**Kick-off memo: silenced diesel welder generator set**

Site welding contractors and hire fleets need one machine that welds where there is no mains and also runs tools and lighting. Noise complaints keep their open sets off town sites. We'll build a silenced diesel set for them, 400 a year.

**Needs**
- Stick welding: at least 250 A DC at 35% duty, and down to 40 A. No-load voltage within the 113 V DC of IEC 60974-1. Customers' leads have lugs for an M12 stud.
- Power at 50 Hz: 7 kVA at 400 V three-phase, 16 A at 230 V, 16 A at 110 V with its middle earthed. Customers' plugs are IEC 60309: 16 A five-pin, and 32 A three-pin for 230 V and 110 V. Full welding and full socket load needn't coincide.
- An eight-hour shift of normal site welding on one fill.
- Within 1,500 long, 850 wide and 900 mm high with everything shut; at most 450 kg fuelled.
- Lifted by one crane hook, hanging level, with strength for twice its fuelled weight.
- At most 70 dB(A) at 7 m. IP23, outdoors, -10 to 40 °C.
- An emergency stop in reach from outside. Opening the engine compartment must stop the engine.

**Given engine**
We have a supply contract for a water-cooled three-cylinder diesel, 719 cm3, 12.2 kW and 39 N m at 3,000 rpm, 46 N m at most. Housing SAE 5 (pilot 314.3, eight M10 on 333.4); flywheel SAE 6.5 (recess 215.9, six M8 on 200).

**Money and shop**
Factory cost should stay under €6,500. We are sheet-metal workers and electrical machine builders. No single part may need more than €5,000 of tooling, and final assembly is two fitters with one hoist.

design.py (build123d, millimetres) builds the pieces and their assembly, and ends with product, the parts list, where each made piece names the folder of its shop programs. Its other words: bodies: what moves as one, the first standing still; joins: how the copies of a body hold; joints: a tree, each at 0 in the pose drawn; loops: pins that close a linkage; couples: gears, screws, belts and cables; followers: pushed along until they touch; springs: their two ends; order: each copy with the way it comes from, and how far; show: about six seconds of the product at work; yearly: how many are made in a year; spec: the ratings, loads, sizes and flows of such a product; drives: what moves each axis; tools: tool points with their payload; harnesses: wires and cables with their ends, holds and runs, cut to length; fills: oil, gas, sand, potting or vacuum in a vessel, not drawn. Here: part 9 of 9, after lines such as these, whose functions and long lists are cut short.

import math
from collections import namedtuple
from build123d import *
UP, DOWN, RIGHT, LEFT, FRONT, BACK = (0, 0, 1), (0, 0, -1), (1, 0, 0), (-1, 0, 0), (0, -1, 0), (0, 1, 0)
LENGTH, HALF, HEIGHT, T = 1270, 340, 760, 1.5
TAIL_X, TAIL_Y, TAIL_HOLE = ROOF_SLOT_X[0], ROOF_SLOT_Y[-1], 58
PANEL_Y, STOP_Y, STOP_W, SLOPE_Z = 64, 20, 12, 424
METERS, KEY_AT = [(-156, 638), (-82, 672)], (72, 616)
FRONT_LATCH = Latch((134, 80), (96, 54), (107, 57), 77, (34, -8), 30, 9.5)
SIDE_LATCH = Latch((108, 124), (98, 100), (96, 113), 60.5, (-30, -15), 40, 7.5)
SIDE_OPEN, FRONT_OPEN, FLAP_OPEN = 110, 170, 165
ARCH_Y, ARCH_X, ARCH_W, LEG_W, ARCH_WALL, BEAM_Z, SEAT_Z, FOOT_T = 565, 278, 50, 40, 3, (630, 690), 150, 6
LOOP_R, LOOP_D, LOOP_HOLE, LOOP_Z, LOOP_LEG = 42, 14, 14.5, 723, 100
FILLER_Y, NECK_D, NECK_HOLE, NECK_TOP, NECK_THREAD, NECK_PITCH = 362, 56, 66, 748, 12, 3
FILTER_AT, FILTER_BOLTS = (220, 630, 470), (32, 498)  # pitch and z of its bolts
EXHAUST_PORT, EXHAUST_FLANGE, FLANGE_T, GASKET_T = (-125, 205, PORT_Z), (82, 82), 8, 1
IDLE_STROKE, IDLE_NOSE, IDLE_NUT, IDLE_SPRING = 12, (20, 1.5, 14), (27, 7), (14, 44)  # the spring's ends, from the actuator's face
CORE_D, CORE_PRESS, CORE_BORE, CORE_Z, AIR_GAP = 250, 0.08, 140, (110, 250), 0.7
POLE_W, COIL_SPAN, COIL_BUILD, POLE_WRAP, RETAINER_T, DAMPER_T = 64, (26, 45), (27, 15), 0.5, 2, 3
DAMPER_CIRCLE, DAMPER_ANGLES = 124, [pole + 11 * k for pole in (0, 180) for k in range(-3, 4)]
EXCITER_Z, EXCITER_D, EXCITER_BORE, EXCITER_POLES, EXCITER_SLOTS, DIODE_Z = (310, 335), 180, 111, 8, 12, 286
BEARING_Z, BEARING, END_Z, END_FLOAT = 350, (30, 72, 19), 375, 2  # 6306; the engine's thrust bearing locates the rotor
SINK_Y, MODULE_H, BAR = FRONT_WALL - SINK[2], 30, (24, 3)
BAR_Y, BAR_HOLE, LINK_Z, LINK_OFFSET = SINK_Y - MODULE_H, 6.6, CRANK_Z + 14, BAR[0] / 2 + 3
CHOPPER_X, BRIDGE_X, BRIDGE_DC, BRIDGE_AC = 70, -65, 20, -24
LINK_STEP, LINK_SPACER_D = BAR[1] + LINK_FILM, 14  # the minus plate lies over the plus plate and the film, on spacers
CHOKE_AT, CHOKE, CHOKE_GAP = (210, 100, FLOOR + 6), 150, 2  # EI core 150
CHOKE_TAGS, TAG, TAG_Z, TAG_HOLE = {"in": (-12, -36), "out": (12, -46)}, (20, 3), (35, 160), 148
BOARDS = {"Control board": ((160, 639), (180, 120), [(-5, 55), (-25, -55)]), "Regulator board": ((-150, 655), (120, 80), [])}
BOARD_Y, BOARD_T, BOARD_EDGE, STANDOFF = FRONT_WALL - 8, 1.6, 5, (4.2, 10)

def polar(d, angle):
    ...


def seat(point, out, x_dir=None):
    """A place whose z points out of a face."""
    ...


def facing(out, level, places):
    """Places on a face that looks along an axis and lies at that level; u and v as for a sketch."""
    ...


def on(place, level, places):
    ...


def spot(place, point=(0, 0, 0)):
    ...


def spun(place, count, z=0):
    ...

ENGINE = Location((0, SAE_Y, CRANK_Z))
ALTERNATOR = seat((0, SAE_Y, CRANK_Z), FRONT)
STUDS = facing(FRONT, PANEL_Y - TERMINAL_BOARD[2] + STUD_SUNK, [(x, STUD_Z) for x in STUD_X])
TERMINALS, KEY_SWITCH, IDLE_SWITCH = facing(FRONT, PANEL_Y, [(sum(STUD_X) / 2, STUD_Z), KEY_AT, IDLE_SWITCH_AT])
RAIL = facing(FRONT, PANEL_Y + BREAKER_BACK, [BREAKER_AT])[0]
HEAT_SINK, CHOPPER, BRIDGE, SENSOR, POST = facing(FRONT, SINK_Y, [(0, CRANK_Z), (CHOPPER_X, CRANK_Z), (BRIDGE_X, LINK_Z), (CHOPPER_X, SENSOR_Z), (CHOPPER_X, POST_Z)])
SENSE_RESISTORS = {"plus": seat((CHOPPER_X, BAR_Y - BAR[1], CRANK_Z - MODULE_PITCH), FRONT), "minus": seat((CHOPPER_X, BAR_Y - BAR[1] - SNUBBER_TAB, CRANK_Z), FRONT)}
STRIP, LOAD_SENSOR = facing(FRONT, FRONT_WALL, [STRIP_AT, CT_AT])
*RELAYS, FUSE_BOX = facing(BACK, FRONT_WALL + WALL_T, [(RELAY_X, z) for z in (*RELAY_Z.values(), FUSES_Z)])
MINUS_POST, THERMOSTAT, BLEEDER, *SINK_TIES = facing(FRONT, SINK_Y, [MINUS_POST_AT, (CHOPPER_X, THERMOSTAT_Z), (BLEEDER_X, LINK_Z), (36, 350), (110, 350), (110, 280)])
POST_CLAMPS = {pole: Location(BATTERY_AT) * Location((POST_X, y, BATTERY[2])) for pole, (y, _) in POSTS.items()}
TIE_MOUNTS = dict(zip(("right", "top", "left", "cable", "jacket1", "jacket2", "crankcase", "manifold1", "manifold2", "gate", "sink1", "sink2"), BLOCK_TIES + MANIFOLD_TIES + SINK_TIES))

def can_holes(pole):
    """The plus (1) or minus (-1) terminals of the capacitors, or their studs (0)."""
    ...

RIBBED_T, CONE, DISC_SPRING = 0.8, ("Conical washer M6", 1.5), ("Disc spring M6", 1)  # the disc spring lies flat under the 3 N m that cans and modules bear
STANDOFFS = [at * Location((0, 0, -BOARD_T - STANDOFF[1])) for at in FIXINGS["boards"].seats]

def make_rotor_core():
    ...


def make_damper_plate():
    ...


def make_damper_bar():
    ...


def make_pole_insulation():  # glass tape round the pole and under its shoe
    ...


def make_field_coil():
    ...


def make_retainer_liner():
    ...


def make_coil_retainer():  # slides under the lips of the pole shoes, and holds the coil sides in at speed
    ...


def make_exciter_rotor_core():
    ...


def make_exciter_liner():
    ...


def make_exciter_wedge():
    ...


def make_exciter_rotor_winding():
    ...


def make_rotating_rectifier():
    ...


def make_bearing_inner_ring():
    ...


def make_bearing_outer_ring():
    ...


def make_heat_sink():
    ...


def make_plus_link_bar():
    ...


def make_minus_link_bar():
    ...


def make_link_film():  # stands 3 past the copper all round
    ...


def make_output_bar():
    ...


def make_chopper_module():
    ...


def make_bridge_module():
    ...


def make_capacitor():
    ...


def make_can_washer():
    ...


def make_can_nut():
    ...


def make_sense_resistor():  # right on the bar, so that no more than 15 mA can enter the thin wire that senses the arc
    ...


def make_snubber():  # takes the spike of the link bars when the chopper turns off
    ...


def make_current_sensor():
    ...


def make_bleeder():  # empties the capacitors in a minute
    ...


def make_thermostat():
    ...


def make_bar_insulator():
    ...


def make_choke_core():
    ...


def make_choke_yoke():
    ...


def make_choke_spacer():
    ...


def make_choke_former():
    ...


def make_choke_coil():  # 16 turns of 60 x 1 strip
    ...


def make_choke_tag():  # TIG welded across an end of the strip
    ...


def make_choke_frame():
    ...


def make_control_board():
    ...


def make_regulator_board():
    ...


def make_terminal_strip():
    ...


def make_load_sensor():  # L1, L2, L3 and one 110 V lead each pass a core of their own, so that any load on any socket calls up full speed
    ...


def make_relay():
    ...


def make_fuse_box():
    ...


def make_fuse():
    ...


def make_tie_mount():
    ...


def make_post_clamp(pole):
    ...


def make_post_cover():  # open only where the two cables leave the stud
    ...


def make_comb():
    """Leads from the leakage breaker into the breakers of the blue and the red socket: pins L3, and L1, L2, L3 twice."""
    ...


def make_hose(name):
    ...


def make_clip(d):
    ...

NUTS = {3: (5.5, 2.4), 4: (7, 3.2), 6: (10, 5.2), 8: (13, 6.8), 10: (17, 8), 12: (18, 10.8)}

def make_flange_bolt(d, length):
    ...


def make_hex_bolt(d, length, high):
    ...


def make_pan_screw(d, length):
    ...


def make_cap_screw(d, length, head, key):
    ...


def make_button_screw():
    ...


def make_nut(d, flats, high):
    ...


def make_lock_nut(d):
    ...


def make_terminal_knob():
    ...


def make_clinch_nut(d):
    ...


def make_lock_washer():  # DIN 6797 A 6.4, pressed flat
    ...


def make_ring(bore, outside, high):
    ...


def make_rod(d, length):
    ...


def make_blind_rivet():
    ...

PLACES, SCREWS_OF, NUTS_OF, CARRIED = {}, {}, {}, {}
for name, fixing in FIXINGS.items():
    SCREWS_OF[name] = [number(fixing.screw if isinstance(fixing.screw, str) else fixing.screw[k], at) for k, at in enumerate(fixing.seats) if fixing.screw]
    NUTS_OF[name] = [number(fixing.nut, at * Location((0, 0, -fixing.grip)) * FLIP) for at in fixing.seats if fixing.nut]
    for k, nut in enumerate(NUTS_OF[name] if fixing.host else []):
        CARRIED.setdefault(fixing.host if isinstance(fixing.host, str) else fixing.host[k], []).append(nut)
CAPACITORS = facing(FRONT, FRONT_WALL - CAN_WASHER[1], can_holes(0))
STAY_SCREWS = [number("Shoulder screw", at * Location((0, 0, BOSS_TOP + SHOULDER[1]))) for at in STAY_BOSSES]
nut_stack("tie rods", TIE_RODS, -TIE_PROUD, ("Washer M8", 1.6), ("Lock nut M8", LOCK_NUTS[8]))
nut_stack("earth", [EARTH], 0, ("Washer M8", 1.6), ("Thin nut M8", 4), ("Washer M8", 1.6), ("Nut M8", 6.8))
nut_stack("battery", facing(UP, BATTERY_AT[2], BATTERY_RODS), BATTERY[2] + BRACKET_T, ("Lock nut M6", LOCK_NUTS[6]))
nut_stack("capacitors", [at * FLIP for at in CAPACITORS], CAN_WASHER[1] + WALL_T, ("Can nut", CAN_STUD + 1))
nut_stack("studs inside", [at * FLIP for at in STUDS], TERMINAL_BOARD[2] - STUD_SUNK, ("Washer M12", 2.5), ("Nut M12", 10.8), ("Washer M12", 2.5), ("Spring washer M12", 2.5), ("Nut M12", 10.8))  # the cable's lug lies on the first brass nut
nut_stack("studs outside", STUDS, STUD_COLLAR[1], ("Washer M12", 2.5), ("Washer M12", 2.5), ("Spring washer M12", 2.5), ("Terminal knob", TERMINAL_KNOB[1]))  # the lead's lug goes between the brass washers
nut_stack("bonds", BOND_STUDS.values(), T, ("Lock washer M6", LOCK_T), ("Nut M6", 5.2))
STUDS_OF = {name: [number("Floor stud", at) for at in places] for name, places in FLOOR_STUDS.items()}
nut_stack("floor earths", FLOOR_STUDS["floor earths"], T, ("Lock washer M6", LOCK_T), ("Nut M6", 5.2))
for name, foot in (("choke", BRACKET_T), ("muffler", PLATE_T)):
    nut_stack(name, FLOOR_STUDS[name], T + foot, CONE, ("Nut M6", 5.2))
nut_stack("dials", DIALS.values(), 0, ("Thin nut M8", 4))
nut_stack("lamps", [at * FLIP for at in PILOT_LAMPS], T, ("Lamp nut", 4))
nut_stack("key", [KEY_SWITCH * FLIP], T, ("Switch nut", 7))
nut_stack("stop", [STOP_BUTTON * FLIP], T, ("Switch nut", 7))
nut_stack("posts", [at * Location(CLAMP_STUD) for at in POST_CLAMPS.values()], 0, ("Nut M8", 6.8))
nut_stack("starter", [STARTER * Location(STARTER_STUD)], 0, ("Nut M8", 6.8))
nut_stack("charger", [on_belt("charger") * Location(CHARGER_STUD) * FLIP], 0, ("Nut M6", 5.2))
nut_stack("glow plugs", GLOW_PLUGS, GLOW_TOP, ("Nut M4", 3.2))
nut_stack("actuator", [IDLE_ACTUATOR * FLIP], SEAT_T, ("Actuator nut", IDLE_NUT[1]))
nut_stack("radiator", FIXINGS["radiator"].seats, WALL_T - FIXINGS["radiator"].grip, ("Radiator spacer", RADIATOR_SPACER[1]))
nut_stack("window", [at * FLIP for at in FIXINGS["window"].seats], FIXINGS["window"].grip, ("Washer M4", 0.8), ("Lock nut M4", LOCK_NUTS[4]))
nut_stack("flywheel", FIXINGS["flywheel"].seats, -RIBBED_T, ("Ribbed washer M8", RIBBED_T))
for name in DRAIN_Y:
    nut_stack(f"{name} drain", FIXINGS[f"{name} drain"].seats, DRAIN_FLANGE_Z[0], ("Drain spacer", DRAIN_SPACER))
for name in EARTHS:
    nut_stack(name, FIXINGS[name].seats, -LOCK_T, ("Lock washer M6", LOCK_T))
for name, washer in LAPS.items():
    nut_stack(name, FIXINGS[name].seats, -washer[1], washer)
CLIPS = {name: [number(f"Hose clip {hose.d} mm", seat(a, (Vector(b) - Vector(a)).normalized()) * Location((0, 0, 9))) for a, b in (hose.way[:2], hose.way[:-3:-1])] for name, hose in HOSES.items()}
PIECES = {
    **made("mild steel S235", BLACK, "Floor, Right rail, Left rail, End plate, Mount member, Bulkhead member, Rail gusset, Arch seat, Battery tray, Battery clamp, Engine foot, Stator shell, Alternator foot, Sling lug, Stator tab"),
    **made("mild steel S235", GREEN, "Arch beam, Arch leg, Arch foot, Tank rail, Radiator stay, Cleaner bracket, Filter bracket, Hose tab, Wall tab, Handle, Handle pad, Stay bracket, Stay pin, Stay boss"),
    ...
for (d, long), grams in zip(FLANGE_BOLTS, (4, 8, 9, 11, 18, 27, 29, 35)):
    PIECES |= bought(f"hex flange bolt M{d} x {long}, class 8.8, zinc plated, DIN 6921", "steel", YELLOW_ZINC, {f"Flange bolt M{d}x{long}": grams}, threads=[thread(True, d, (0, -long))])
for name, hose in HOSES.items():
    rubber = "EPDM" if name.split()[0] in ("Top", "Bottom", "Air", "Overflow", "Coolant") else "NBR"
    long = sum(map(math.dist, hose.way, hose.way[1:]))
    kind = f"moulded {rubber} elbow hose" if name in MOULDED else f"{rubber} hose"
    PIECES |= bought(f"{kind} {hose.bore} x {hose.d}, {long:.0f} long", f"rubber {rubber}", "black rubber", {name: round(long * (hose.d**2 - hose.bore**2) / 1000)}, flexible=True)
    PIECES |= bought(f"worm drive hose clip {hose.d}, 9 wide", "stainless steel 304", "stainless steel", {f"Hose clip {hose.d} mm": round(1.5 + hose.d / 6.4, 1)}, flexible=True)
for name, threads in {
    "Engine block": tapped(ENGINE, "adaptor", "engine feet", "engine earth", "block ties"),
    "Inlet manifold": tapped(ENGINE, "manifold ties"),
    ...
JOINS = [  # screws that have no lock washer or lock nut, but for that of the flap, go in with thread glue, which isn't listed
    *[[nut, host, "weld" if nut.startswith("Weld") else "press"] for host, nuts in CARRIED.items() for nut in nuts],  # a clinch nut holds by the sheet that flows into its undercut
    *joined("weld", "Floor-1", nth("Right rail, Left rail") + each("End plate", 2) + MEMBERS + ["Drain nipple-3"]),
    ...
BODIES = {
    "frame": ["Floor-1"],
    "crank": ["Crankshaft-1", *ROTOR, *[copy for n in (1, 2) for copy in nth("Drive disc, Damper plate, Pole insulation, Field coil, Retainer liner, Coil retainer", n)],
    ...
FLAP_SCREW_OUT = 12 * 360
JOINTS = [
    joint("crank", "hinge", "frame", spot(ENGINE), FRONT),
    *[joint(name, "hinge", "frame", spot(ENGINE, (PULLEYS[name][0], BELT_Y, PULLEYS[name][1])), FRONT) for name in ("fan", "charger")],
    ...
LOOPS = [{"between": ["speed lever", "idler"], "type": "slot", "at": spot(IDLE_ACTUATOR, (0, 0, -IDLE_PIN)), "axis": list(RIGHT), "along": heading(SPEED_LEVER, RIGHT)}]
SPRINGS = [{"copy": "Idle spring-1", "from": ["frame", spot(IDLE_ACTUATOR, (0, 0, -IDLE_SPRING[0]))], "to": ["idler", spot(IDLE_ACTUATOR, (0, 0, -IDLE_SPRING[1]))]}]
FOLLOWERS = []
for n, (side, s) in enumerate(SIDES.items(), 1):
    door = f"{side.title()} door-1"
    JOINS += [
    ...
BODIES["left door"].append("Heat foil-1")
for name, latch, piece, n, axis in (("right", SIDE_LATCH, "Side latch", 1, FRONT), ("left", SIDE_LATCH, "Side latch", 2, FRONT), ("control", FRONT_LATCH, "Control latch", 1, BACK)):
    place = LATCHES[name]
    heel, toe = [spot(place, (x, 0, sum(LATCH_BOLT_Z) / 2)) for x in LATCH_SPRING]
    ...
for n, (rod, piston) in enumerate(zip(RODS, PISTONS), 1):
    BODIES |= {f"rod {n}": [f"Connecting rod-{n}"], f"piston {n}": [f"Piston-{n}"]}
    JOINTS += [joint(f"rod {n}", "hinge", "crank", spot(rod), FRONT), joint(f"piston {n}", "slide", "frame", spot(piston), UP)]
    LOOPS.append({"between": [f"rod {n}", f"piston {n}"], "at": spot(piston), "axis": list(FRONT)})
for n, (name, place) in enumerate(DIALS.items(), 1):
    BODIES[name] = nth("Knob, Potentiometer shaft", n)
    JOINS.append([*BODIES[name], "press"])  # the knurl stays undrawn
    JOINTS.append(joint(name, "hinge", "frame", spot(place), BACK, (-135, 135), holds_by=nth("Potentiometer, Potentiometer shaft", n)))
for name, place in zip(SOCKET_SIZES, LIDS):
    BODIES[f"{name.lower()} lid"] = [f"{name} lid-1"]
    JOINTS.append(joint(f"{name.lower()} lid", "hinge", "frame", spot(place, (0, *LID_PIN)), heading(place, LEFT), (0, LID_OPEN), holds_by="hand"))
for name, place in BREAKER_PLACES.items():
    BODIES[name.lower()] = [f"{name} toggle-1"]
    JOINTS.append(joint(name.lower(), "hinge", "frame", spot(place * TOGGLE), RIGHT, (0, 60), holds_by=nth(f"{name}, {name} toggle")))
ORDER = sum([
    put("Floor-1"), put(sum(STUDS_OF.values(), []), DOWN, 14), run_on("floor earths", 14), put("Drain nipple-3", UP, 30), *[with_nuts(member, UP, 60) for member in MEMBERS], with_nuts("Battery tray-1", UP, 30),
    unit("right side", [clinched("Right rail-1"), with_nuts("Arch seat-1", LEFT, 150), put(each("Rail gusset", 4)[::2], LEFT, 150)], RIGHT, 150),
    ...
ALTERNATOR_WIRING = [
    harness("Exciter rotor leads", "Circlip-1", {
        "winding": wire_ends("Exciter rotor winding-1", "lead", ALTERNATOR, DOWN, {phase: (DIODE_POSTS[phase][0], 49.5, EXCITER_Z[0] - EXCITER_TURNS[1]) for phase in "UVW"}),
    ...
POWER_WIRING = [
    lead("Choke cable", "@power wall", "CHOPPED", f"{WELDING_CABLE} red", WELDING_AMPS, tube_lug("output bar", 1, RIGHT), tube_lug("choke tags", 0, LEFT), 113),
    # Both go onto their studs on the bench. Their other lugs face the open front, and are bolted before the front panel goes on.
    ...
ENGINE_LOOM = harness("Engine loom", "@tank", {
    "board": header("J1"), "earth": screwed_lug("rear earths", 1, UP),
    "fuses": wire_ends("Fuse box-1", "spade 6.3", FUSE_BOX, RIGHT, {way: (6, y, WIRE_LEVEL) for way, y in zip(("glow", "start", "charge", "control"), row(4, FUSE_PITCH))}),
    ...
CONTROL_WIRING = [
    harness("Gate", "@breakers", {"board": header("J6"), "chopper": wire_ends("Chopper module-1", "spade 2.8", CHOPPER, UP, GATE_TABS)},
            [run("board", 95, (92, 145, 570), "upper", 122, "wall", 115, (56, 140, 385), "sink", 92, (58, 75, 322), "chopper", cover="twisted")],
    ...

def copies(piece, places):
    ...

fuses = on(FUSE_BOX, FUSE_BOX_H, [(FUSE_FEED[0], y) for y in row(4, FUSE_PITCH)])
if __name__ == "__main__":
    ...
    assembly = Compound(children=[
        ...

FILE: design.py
        ALTERNATOR * make_rotor_core(),  # Rotor core-1
        *copies(make_damper_plate(), [ALTERNATOR * Location((0, 0, z)) for z in (CORE_Z[0] - DAMPER_T, CORE_Z[1])]),  # Damper plate
        *copies(make_damper_bar(), on(ALTERNATOR, sum(CORE_Z) / 2, [polar(DAMPER_CIRCLE, a) for a in DAMPER_ANGLES])),  # Damper bar
        *copies(make_field_coil(), spun(ALTERNATOR, 2, sum(CORE_Z) / 2)),  # Field coil
        *copies(make_pole_insulation(), spun(ALTERNATOR, 2, sum(CORE_Z) / 2)),  # Pole insulation
        *copies(make_coil_retainer(), spun(ALTERNATOR, 2)),  # Coil retainer
        *copies(make_retainer_liner(), spun(ALTERNATOR, 2)),  # Retainer liner
        ALTERNATOR * make_rotating_rectifier(),  # Rotating rectifier-1
        ALTERNATOR * make_exciter_rotor_core(),  # Exciter rotor core-1
        ALTERNATOR * make_exciter_rotor_winding(),  # Exciter rotor winding-1
        *copies(make_exciter_liner(), spun(ALTERNATOR, EXCITER_SLOTS)),  # Exciter liner
        *copies(make_exciter_wedge(), spun(ALTERNATOR, EXCITER_SLOTS)),  # Exciter wedge
        ALTERNATOR * Location((0, 0, BEARING_Z)) * make_bearing_inner_ring(),  # Bearing inner ring-1
        ALTERNATOR * Location((0, 0, BEARING_Z)) * make_bearing_outer_ring(),  # Bearing outer ring-1
        HEAT_SINK * make_heat_sink(),  # Heat sink-1
        CHOPPER * make_chopper_module(),  # Chopper module-1
        BRIDGE * make_bridge_module(),  # Bridge module-1
        *copies(make_capacitor(), CAPACITORS),  # Capacitor
        *copies(make_can_washer(), CAPACITORS),  # Can washer
        *copies(make_can_nut(), PLACES["Can nut"]),  # Can nut
        Location((0, BAR_Y, 0)) * make_plus_link_bar(),  # Plus link bar-1
        Location((0, BAR_Y, 0)) * make_link_film(),  # Link film-1
        Location((0, BAR_Y, 0)) * make_minus_link_bar(),  # Minus link bar-1
        *copies(make_ring(6.4, LINK_SPACER_D, LINK_STEP), facing(FRONT, BAR_Y, can_holes(-1))),  # Link spacer
        *copies(make_sense_resistor(), SENSE_RESISTORS.values()),  # Sense resistor
        seat((CHOPPER_X, BAR_Y - BAR[1], LINK_Z), FRONT) * make_snubber(),  # Snubber-1
        CHOPPER * make_output_bar(),  # Output bar-1
        SENSOR * make_current_sensor(),  # Current sensor-1
        *copies(make_bar_insulator(), [POST, MINUS_POST]),  # Bar insulator
        Location(CHOKE_AT) * make_choke_core(),  # Choke core-1
        Location(CHOKE_AT) * make_choke_yoke(),  # Choke yoke-1
        Location(CHOKE_AT) * Location((0, 0, CHOKE * 2 / 3)) * make_choke_spacer(),  # Choke spacer-1
        Location(CHOKE_AT) * make_choke_former(),  # Choke former-1
        Location(CHOKE_AT) * make_choke_coil(),  # Choke coil-1
        *copies(make_choke_frame(), spun(Location(CHOKE_AT), 2)),  # Choke frame
        *copies(make_choke_tag(), on(Location(CHOKE_AT), 0, CHOKE_TAGS.values())),  # Choke tag
        facing(FRONT, BOARD_Y, BOARDS["Control board"][:1])[0] * make_control_board(),  # Control board-1
        facing(FRONT, BOARD_Y, BOARDS["Regulator board"][:1])[0] * make_regulator_board(),  # Regulator board-1
        *copies(make_ring(3, *STANDOFF), STANDOFFS),  # Standoff
        THERMOSTAT * make_thermostat(),  # Thermostat-1
        BLEEDER * make_bleeder(),  # Bleeder-1
        STRIP * make_terminal_strip(),  # Terminal strip-1
        LOAD_SENSOR * make_load_sensor(),  # Load sensor-1
        RAIL * make_comb(),  # Comb-1
        *copies(make_relay(), RELAYS),  # Relay
        FUSE_BOX * make_fuse_box(),  # Fuse box-1
        *copies(make_fuse(), fuses[:3]),  # Power fuse
        fuses[3] * make_fuse(),  # Control fuse-1
        POST_CLAMPS["Plus"] * make_post_clamp("Plus"),  # Plus clamp-1
        POST_CLAMPS["Minus"] * make_post_clamp("Minus"),  # Minus clamp-1
        POST_CLAMPS["Plus"] * make_post_cover(),  # Post cover-1
        POST_CLAMPS["Minus"] * make_post_cover(),  # Minus post cover-1
        *copies(make_tie_mount(), TIE_MOUNTS.values()),  # Tie mount
        Location() * make_hose("Top hose"),  # Top hose-1
        Location() * make_hose("Bottom hose"),  # Bottom hose-1
        Location() * make_hose("Air hose"),  # Air hose-1
        Location() * make_hose("Breather hose"),  # Breather hose-1
        Location() * make_hose("Overflow hose"),  # Overflow hose-1
        Location() * make_hose("Suction hose"),  # Suction hose-1
        Location() * make_hose("Feed hose"),  # Feed hose-1
        Location() * make_hose("Return hose"),  # Return hose-1
        Location() * make_hose("Tank drain hose"),  # Tank drain hose-1
        Location() * make_hose("Oil drain hose"),  # Oil drain hose-1
        Location() * make_hose("Coolant drain hose"),  # Coolant drain hose-1
        Location() * make_hose("Well drain hose"),  # Well drain hose-1
        *copies(make_clip(14), PLACES["Hose clip 14 mm"]),  # Hose clip 14 mm
        *copies(make_clip(19), PLACES["Hose clip 19 mm"]),  # Hose clip 19 mm
        *copies(make_clip(34), PLACES["Hose clip 34 mm"]),  # Hose clip 34 mm
        *copies(make_clip(46), PLACES["Hose clip 46 mm"]),  # Hose clip 46 mm
        *copies(make_flange_bolt(5, 10), PLACES["Flange bolt M5x10"]),  # Flange bolt M5x10
        *copies(make_flange_bolt(6, 12), PLACES["Flange bolt M6x12"]),  # Flange bolt M6x12
        *copies(make_flange_bolt(6, 16), PLACES["Flange bolt M6x16"]),  # Flange bolt M6x16
        *copies(make_flange_bolt(6, 25), PLACES["Flange bolt M6x25"]),  # Flange bolt M6x25
        *copies(make_flange_bolt(8, 20), PLACES["Flange bolt M8x20"]),  # Flange bolt M8x20
        *copies(make_flange_bolt(10, 16), PLACES["Flange bolt M10x16"]),  # Flange bolt M10x16
        *copies(make_flange_bolt(10, 20), PLACES["Flange bolt M10x20"]),  # Flange bolt M10x20
        *copies(make_flange_bolt(10, 30), PLACES["Flange bolt M10x30"]),  # Flange bolt M10x30
        *copies(make_hex_bolt(6, 65, 4), PLACES["Hex bolt M6x65"]),  # Hex bolt M6x65
        *copies(make_cap_screw(8, 16, 13, 6), PLACES["Cap screw M8x16"]),  # Cap screw M8x16
        *copies(make_cap_screw(6, 12, 10, 5), PLACES["Cap screw M6x12"]),  # Cap screw M6x12
        *copies(make_cap_screw(5, 35, 8.5, 4), PLACES["Cap screw M5x35"]),  # Cap screw M5x35
        *copies(make_pan_screw(3, 6), PLACES["Pan screw M3x6"]),  # Pan screw M3x6
        *copies(make_pan_screw(4, 6), PLACES["Pan screw M4x6"]),  # Pan screw M4x6
        *copies(make_pan_screw(4, 12), PLACES["Pan screw M4x12"]),  # Pan screw M4x12
        *copies(make_pan_screw(4, 16), PLACES["Pan screw M4x16"]),  # Pan screw M4x16
        *copies(make_pan_screw(4, 35), PLACES["Pan screw M4x35"]),  # Pan screw M4x35
        *copies(make_pan_screw(5, 10), PLACES["Pan screw M5x10"]),  # Pan screw M5x10
        *copies(make_pan_screw(3, 10), PLACES["Latch screw M3x10"]),  # Latch screw M3x10
        *copies(make_pan_screw(4, 8), PLACES["Latch screw M4x8"]),  # Latch screw M4x8
        *copies(make_button_screw(), PLACES["Button screw M4x12"]),  # Button screw M4x12
        *copies(make_rod(6, 226), PLACES["Battery rod"]),  # Battery rod
        *copies(make_blind_rivet(), PLACES["Blind rivet"]),  # Blind rivet
        *copies(make_clinch_nut(4), PLACES["Clinch nut M4"]),  # Clinch nut M4
        *copies(make_clinch_nut(5), PLACES["Clinch nut M5"]),  # Clinch nut M5
        *copies(make_clinch_nut(6), PLACES["Clinch nut M6"]),  # Clinch nut M6
        *copies(make_nut(10, *NUTS[10]), PLACES["Weld nut M10"]),  # Weld nut M10

        *copies(make_lock_nut(3), PLACES["Lock nut M3"]),  # Lock nut M3
        *copies(make_lock_nut(4), PLACES["Lock nut M4"]),  # Lock nut M4
        *copies(make_lock_nut(6), PLACES["Lock nut M6"]),  # Lock nut M6
        *copies(make_lock_nut(8), PLACES["Lock nut M8"]),  # Lock nut M8
        *copies(make_nut(4, *NUTS[4]), PLACES["Nut M4"]),  # Nut M4
        *copies(make_nut(6, *NUTS[6]), PLACES["Nut M6"]),  # Nut M6
        *copies(make_nut(8, *NUTS[8]), PLACES["Nut M8"]),  # Nut M8
        *copies(make_nut(12, *NUTS[12]), PLACES["Nut M12"]),  # Nut M12
        *copies(make_nut(8, NUTS[8][0], 4), PLACES["Thin nut M8"]),  # Thin nut M8
        *copies(make_nut(12, 17, 4), PLACES["Lamp nut"]),  # Lamp nut
        *copies(make_ring(22, 28, 7), PLACES["Switch nut"]),  # Switch nut
        *copies(make_terminal_knob(), PLACES["Terminal knob"]),  # Terminal knob
        *copies(make_ring(4.3, 9, 0.8), PLACES["Washer M4"]),  # Washer M4
        *copies(make_ring(8.4, 16, 1.6), PLACES["Washer M8"]),  # Washer M8
        *copies(make_ring(8.4, 13, RIBBED_T), PLACES["Ribbed washer M8"]),  # Ribbed washer M8
        *copies(make_ring(13, 24, 2.5), PLACES["Washer M12"]),  # Washer M12
        *copies(make_lock_washer(), PLACES["Lock washer M6"]),  # Lock washer M6
        *copies(make_ring(6.4, 14, CONE[1]), PLACES["Conical washer M6"]),  # Conical washer M6
        *copies(make_ring(6.2, 12.5, DISC_SPRING[1]), PLACES["Disc spring M6"]),  # Disc spring M6
        *copies(make_ring(12.2, 21.1, 2.5), PLACES["Spring washer M12"]),  # Spring washer M12
    ])

product = {
    "name": "Silenced diesel welder and generator",
    "yearly": 400,
    "pieces": PIECES,
    "bodies": BODIES,
    "joins": JOINS,
    "joints": JOINTS,
    "loops": LOOPS,
    "followers": FOLLOWERS,
    "springs": SPRINGS,
    "couples": [{"follows": name, "drive": "crank", "between": [pulley, "Crankshaft-1"], "belt": "Fan belt-1"} for name, pulley in (("fan", "Fan pulley-1"), ("charger", "Charging pulley-1"))],
    "drives": [
        {"joint": "crank", "by": ["Engine block-1", "Crankshaft-1"], "rated": 39, "peak": 46, "speed": 3000 * 6, "brake": False},
        {"joint": "idler", "by": ["Idle actuator-1", "Idle plunger-1"], "rated": 25, "peak": 40, "speed": 100, "brake": False},  # pulls the engine down to idle when nothing draws current
    ],
    "tools": [{"on": "Welding stud-1", "at": spot(STUDS[0], (0, 0, 12)), "payload_kg": 5}],  # a hanging welding lead
    "fills": [{"in": "Tank trough-1", "of": "diesel", "litres": 19}, {"in": "Oil pan-1", "of": "mineral oil", "litres": 2.6}, {"in": "Radiator-1", "of": "water with glycol", "litres": 2}],
    # Supplies and loads:
    # welding winding, 3 x 50 V: 35 mm2 to the bridge; laminated bars to six capacitors and the chopper; 50 mm2 through the choke to the studs, 300 A at 35%
    # auxiliary winding, 400 V 11.5 A or 230 V 20 A: 4 mm2 by the terminal strip to the leakage breaker (20 A, 30 mA); its star point is earthed
    # from there the comb to the 13 A breaker of the red socket (2.5 mm2) and the 20 A breaker of the blue one (4 mm2); all three sockets are fed through one plug pair
    # its 55-0-55 V winding, 110 V 20 A: 4 mm2 through the site breaker (20 A, 30 mA) to the yellow socket
    # its 48 V tap, 1.3 A: 2.5 mm2 to the regulator board (fuse 2 A), and 0.75 mm2 from there to the exciter coils; exciter rotor, rotating rectifier and field coils, 5 to 6 A: 1 mm2
    # battery, 12 V: 25 mm2 to the starter (150 A); 10 mm2 to the fuse box; from its 25 A fuses 4 mm2 to glow relay and plugs, start relay and starter solenoid, and charging alternator
    # its minus: 25 mm2 to the engine, and from there to the base
    # its 7.5 A fuse: 1 mm2 through key and stop button to the control board, whose relays feed idle actuator and stop solenoid; an open side door drops that solenoid and bars cranking
    # control board, 12 V (fuse 1.1 A): dials, idle switch, meters, lamps, fuel sender, oil and coolant switches, current and load sensors, thermostat, and the chopper's gate
    "harnesses": [*ALTERNATOR_WIRING, *POWER_WIRING, ENGINE_LOOM, *CONTROL_WIRING],
    "order": ORDER,
    "show": [
        {"move": {"control paddle": FRONT_LATCH.lift, "flap screw": FLAP_SCREW_OUT}, "seconds": 0.3},
        {"move": {"control door": 120, "flap": 80}, "seconds": 0.9},
        {"move": {"control paddle": 0, "key": 45, "crank": 180}, "seconds": 0.5},
        {"move": {"key": 0, "crank": 900, "current": 110, "arc force": -60}, "seconds": 1, "steady": True},
        {"move": {"crank": 1080, "idler": IDLE_STROKE, "right paddle": SIDE_LATCH.lift, "left paddle": SIDE_LATCH.lift}, "seconds": 0.4, "steady": True},
        {"move": {"crank": 1620, "right door": SIDE_OPEN, "left door": SIDE_OPEN}, "seconds": 1.2, "steady": True},
        {"move": {"crank": 2340, "idler": 0, "right paddle": 0, "left paddle": 0}, "seconds": 2.2, "steady": True},
    ],
    "spec": {
        "size": [757, 1340, 772],  # over drains, sockets, handle and loop
        "grams": 327000,
        "volts": 400, "amps": 11.5, "hz": 50, "ka": 0.1, "watts_lost": 2470, "ip": "IP23",
        "loads": [{"on": "Lifting loop-1", "newtons": 3500, "way": list(UP), "at": [0, ARCH_Y, LOOP_Z + LOOP_R]}],  # the fuelled set on a crane hook
        "flows": [
            {"of": "diesel", "bar": 0.05, "in": [0, FILLER_Y, NECK_TOP - 10], "out": [FILTER_AT[0] - 60, *FILTER_AT[1:]], "bore": 4},
            {"of": "exhaust gas", "bar": 0.1, "in": spot(ENGINE * Location(EXHAUST_PORT), (-10, 0, 0)), "out": [TAIL_X, TAIL_Y, HEIGHT - 15], "bore": 9},
        ],
        "mates": [
            ["Adaptor-1", "SAE adaptor 5"], ["Engine block-1", "SAE housing 5"], ["Welding stud-1", "stud M12"], ["Earth stud-1", "stud M8"],
            ["Three-phase socket-1", "CEE 16 5 socket"], ["Single-phase socket-1", "CEE 32 3 socket"], ["Site socket-1", "CEE 32 3 socket"],
            ["Breaker rail-1", "DIN rail"], ["Leakage breaker-1", "DIN foot"],
            ["Heat sink-1", "sink 62", spot(CHOPPER), list(FRONT)], ["Control panel-1", "22 mm hole", spot(KEY_SWITCH), list(FRONT)],
            ["Control panel-1", "cutout 48", [METERS[0][0], PANEL_Y, METERS[0][1]], list(FRONT)], ["Battery-1", "battery post +"], ["Choke core-1", "EI core 150"],
        ],
    },
}
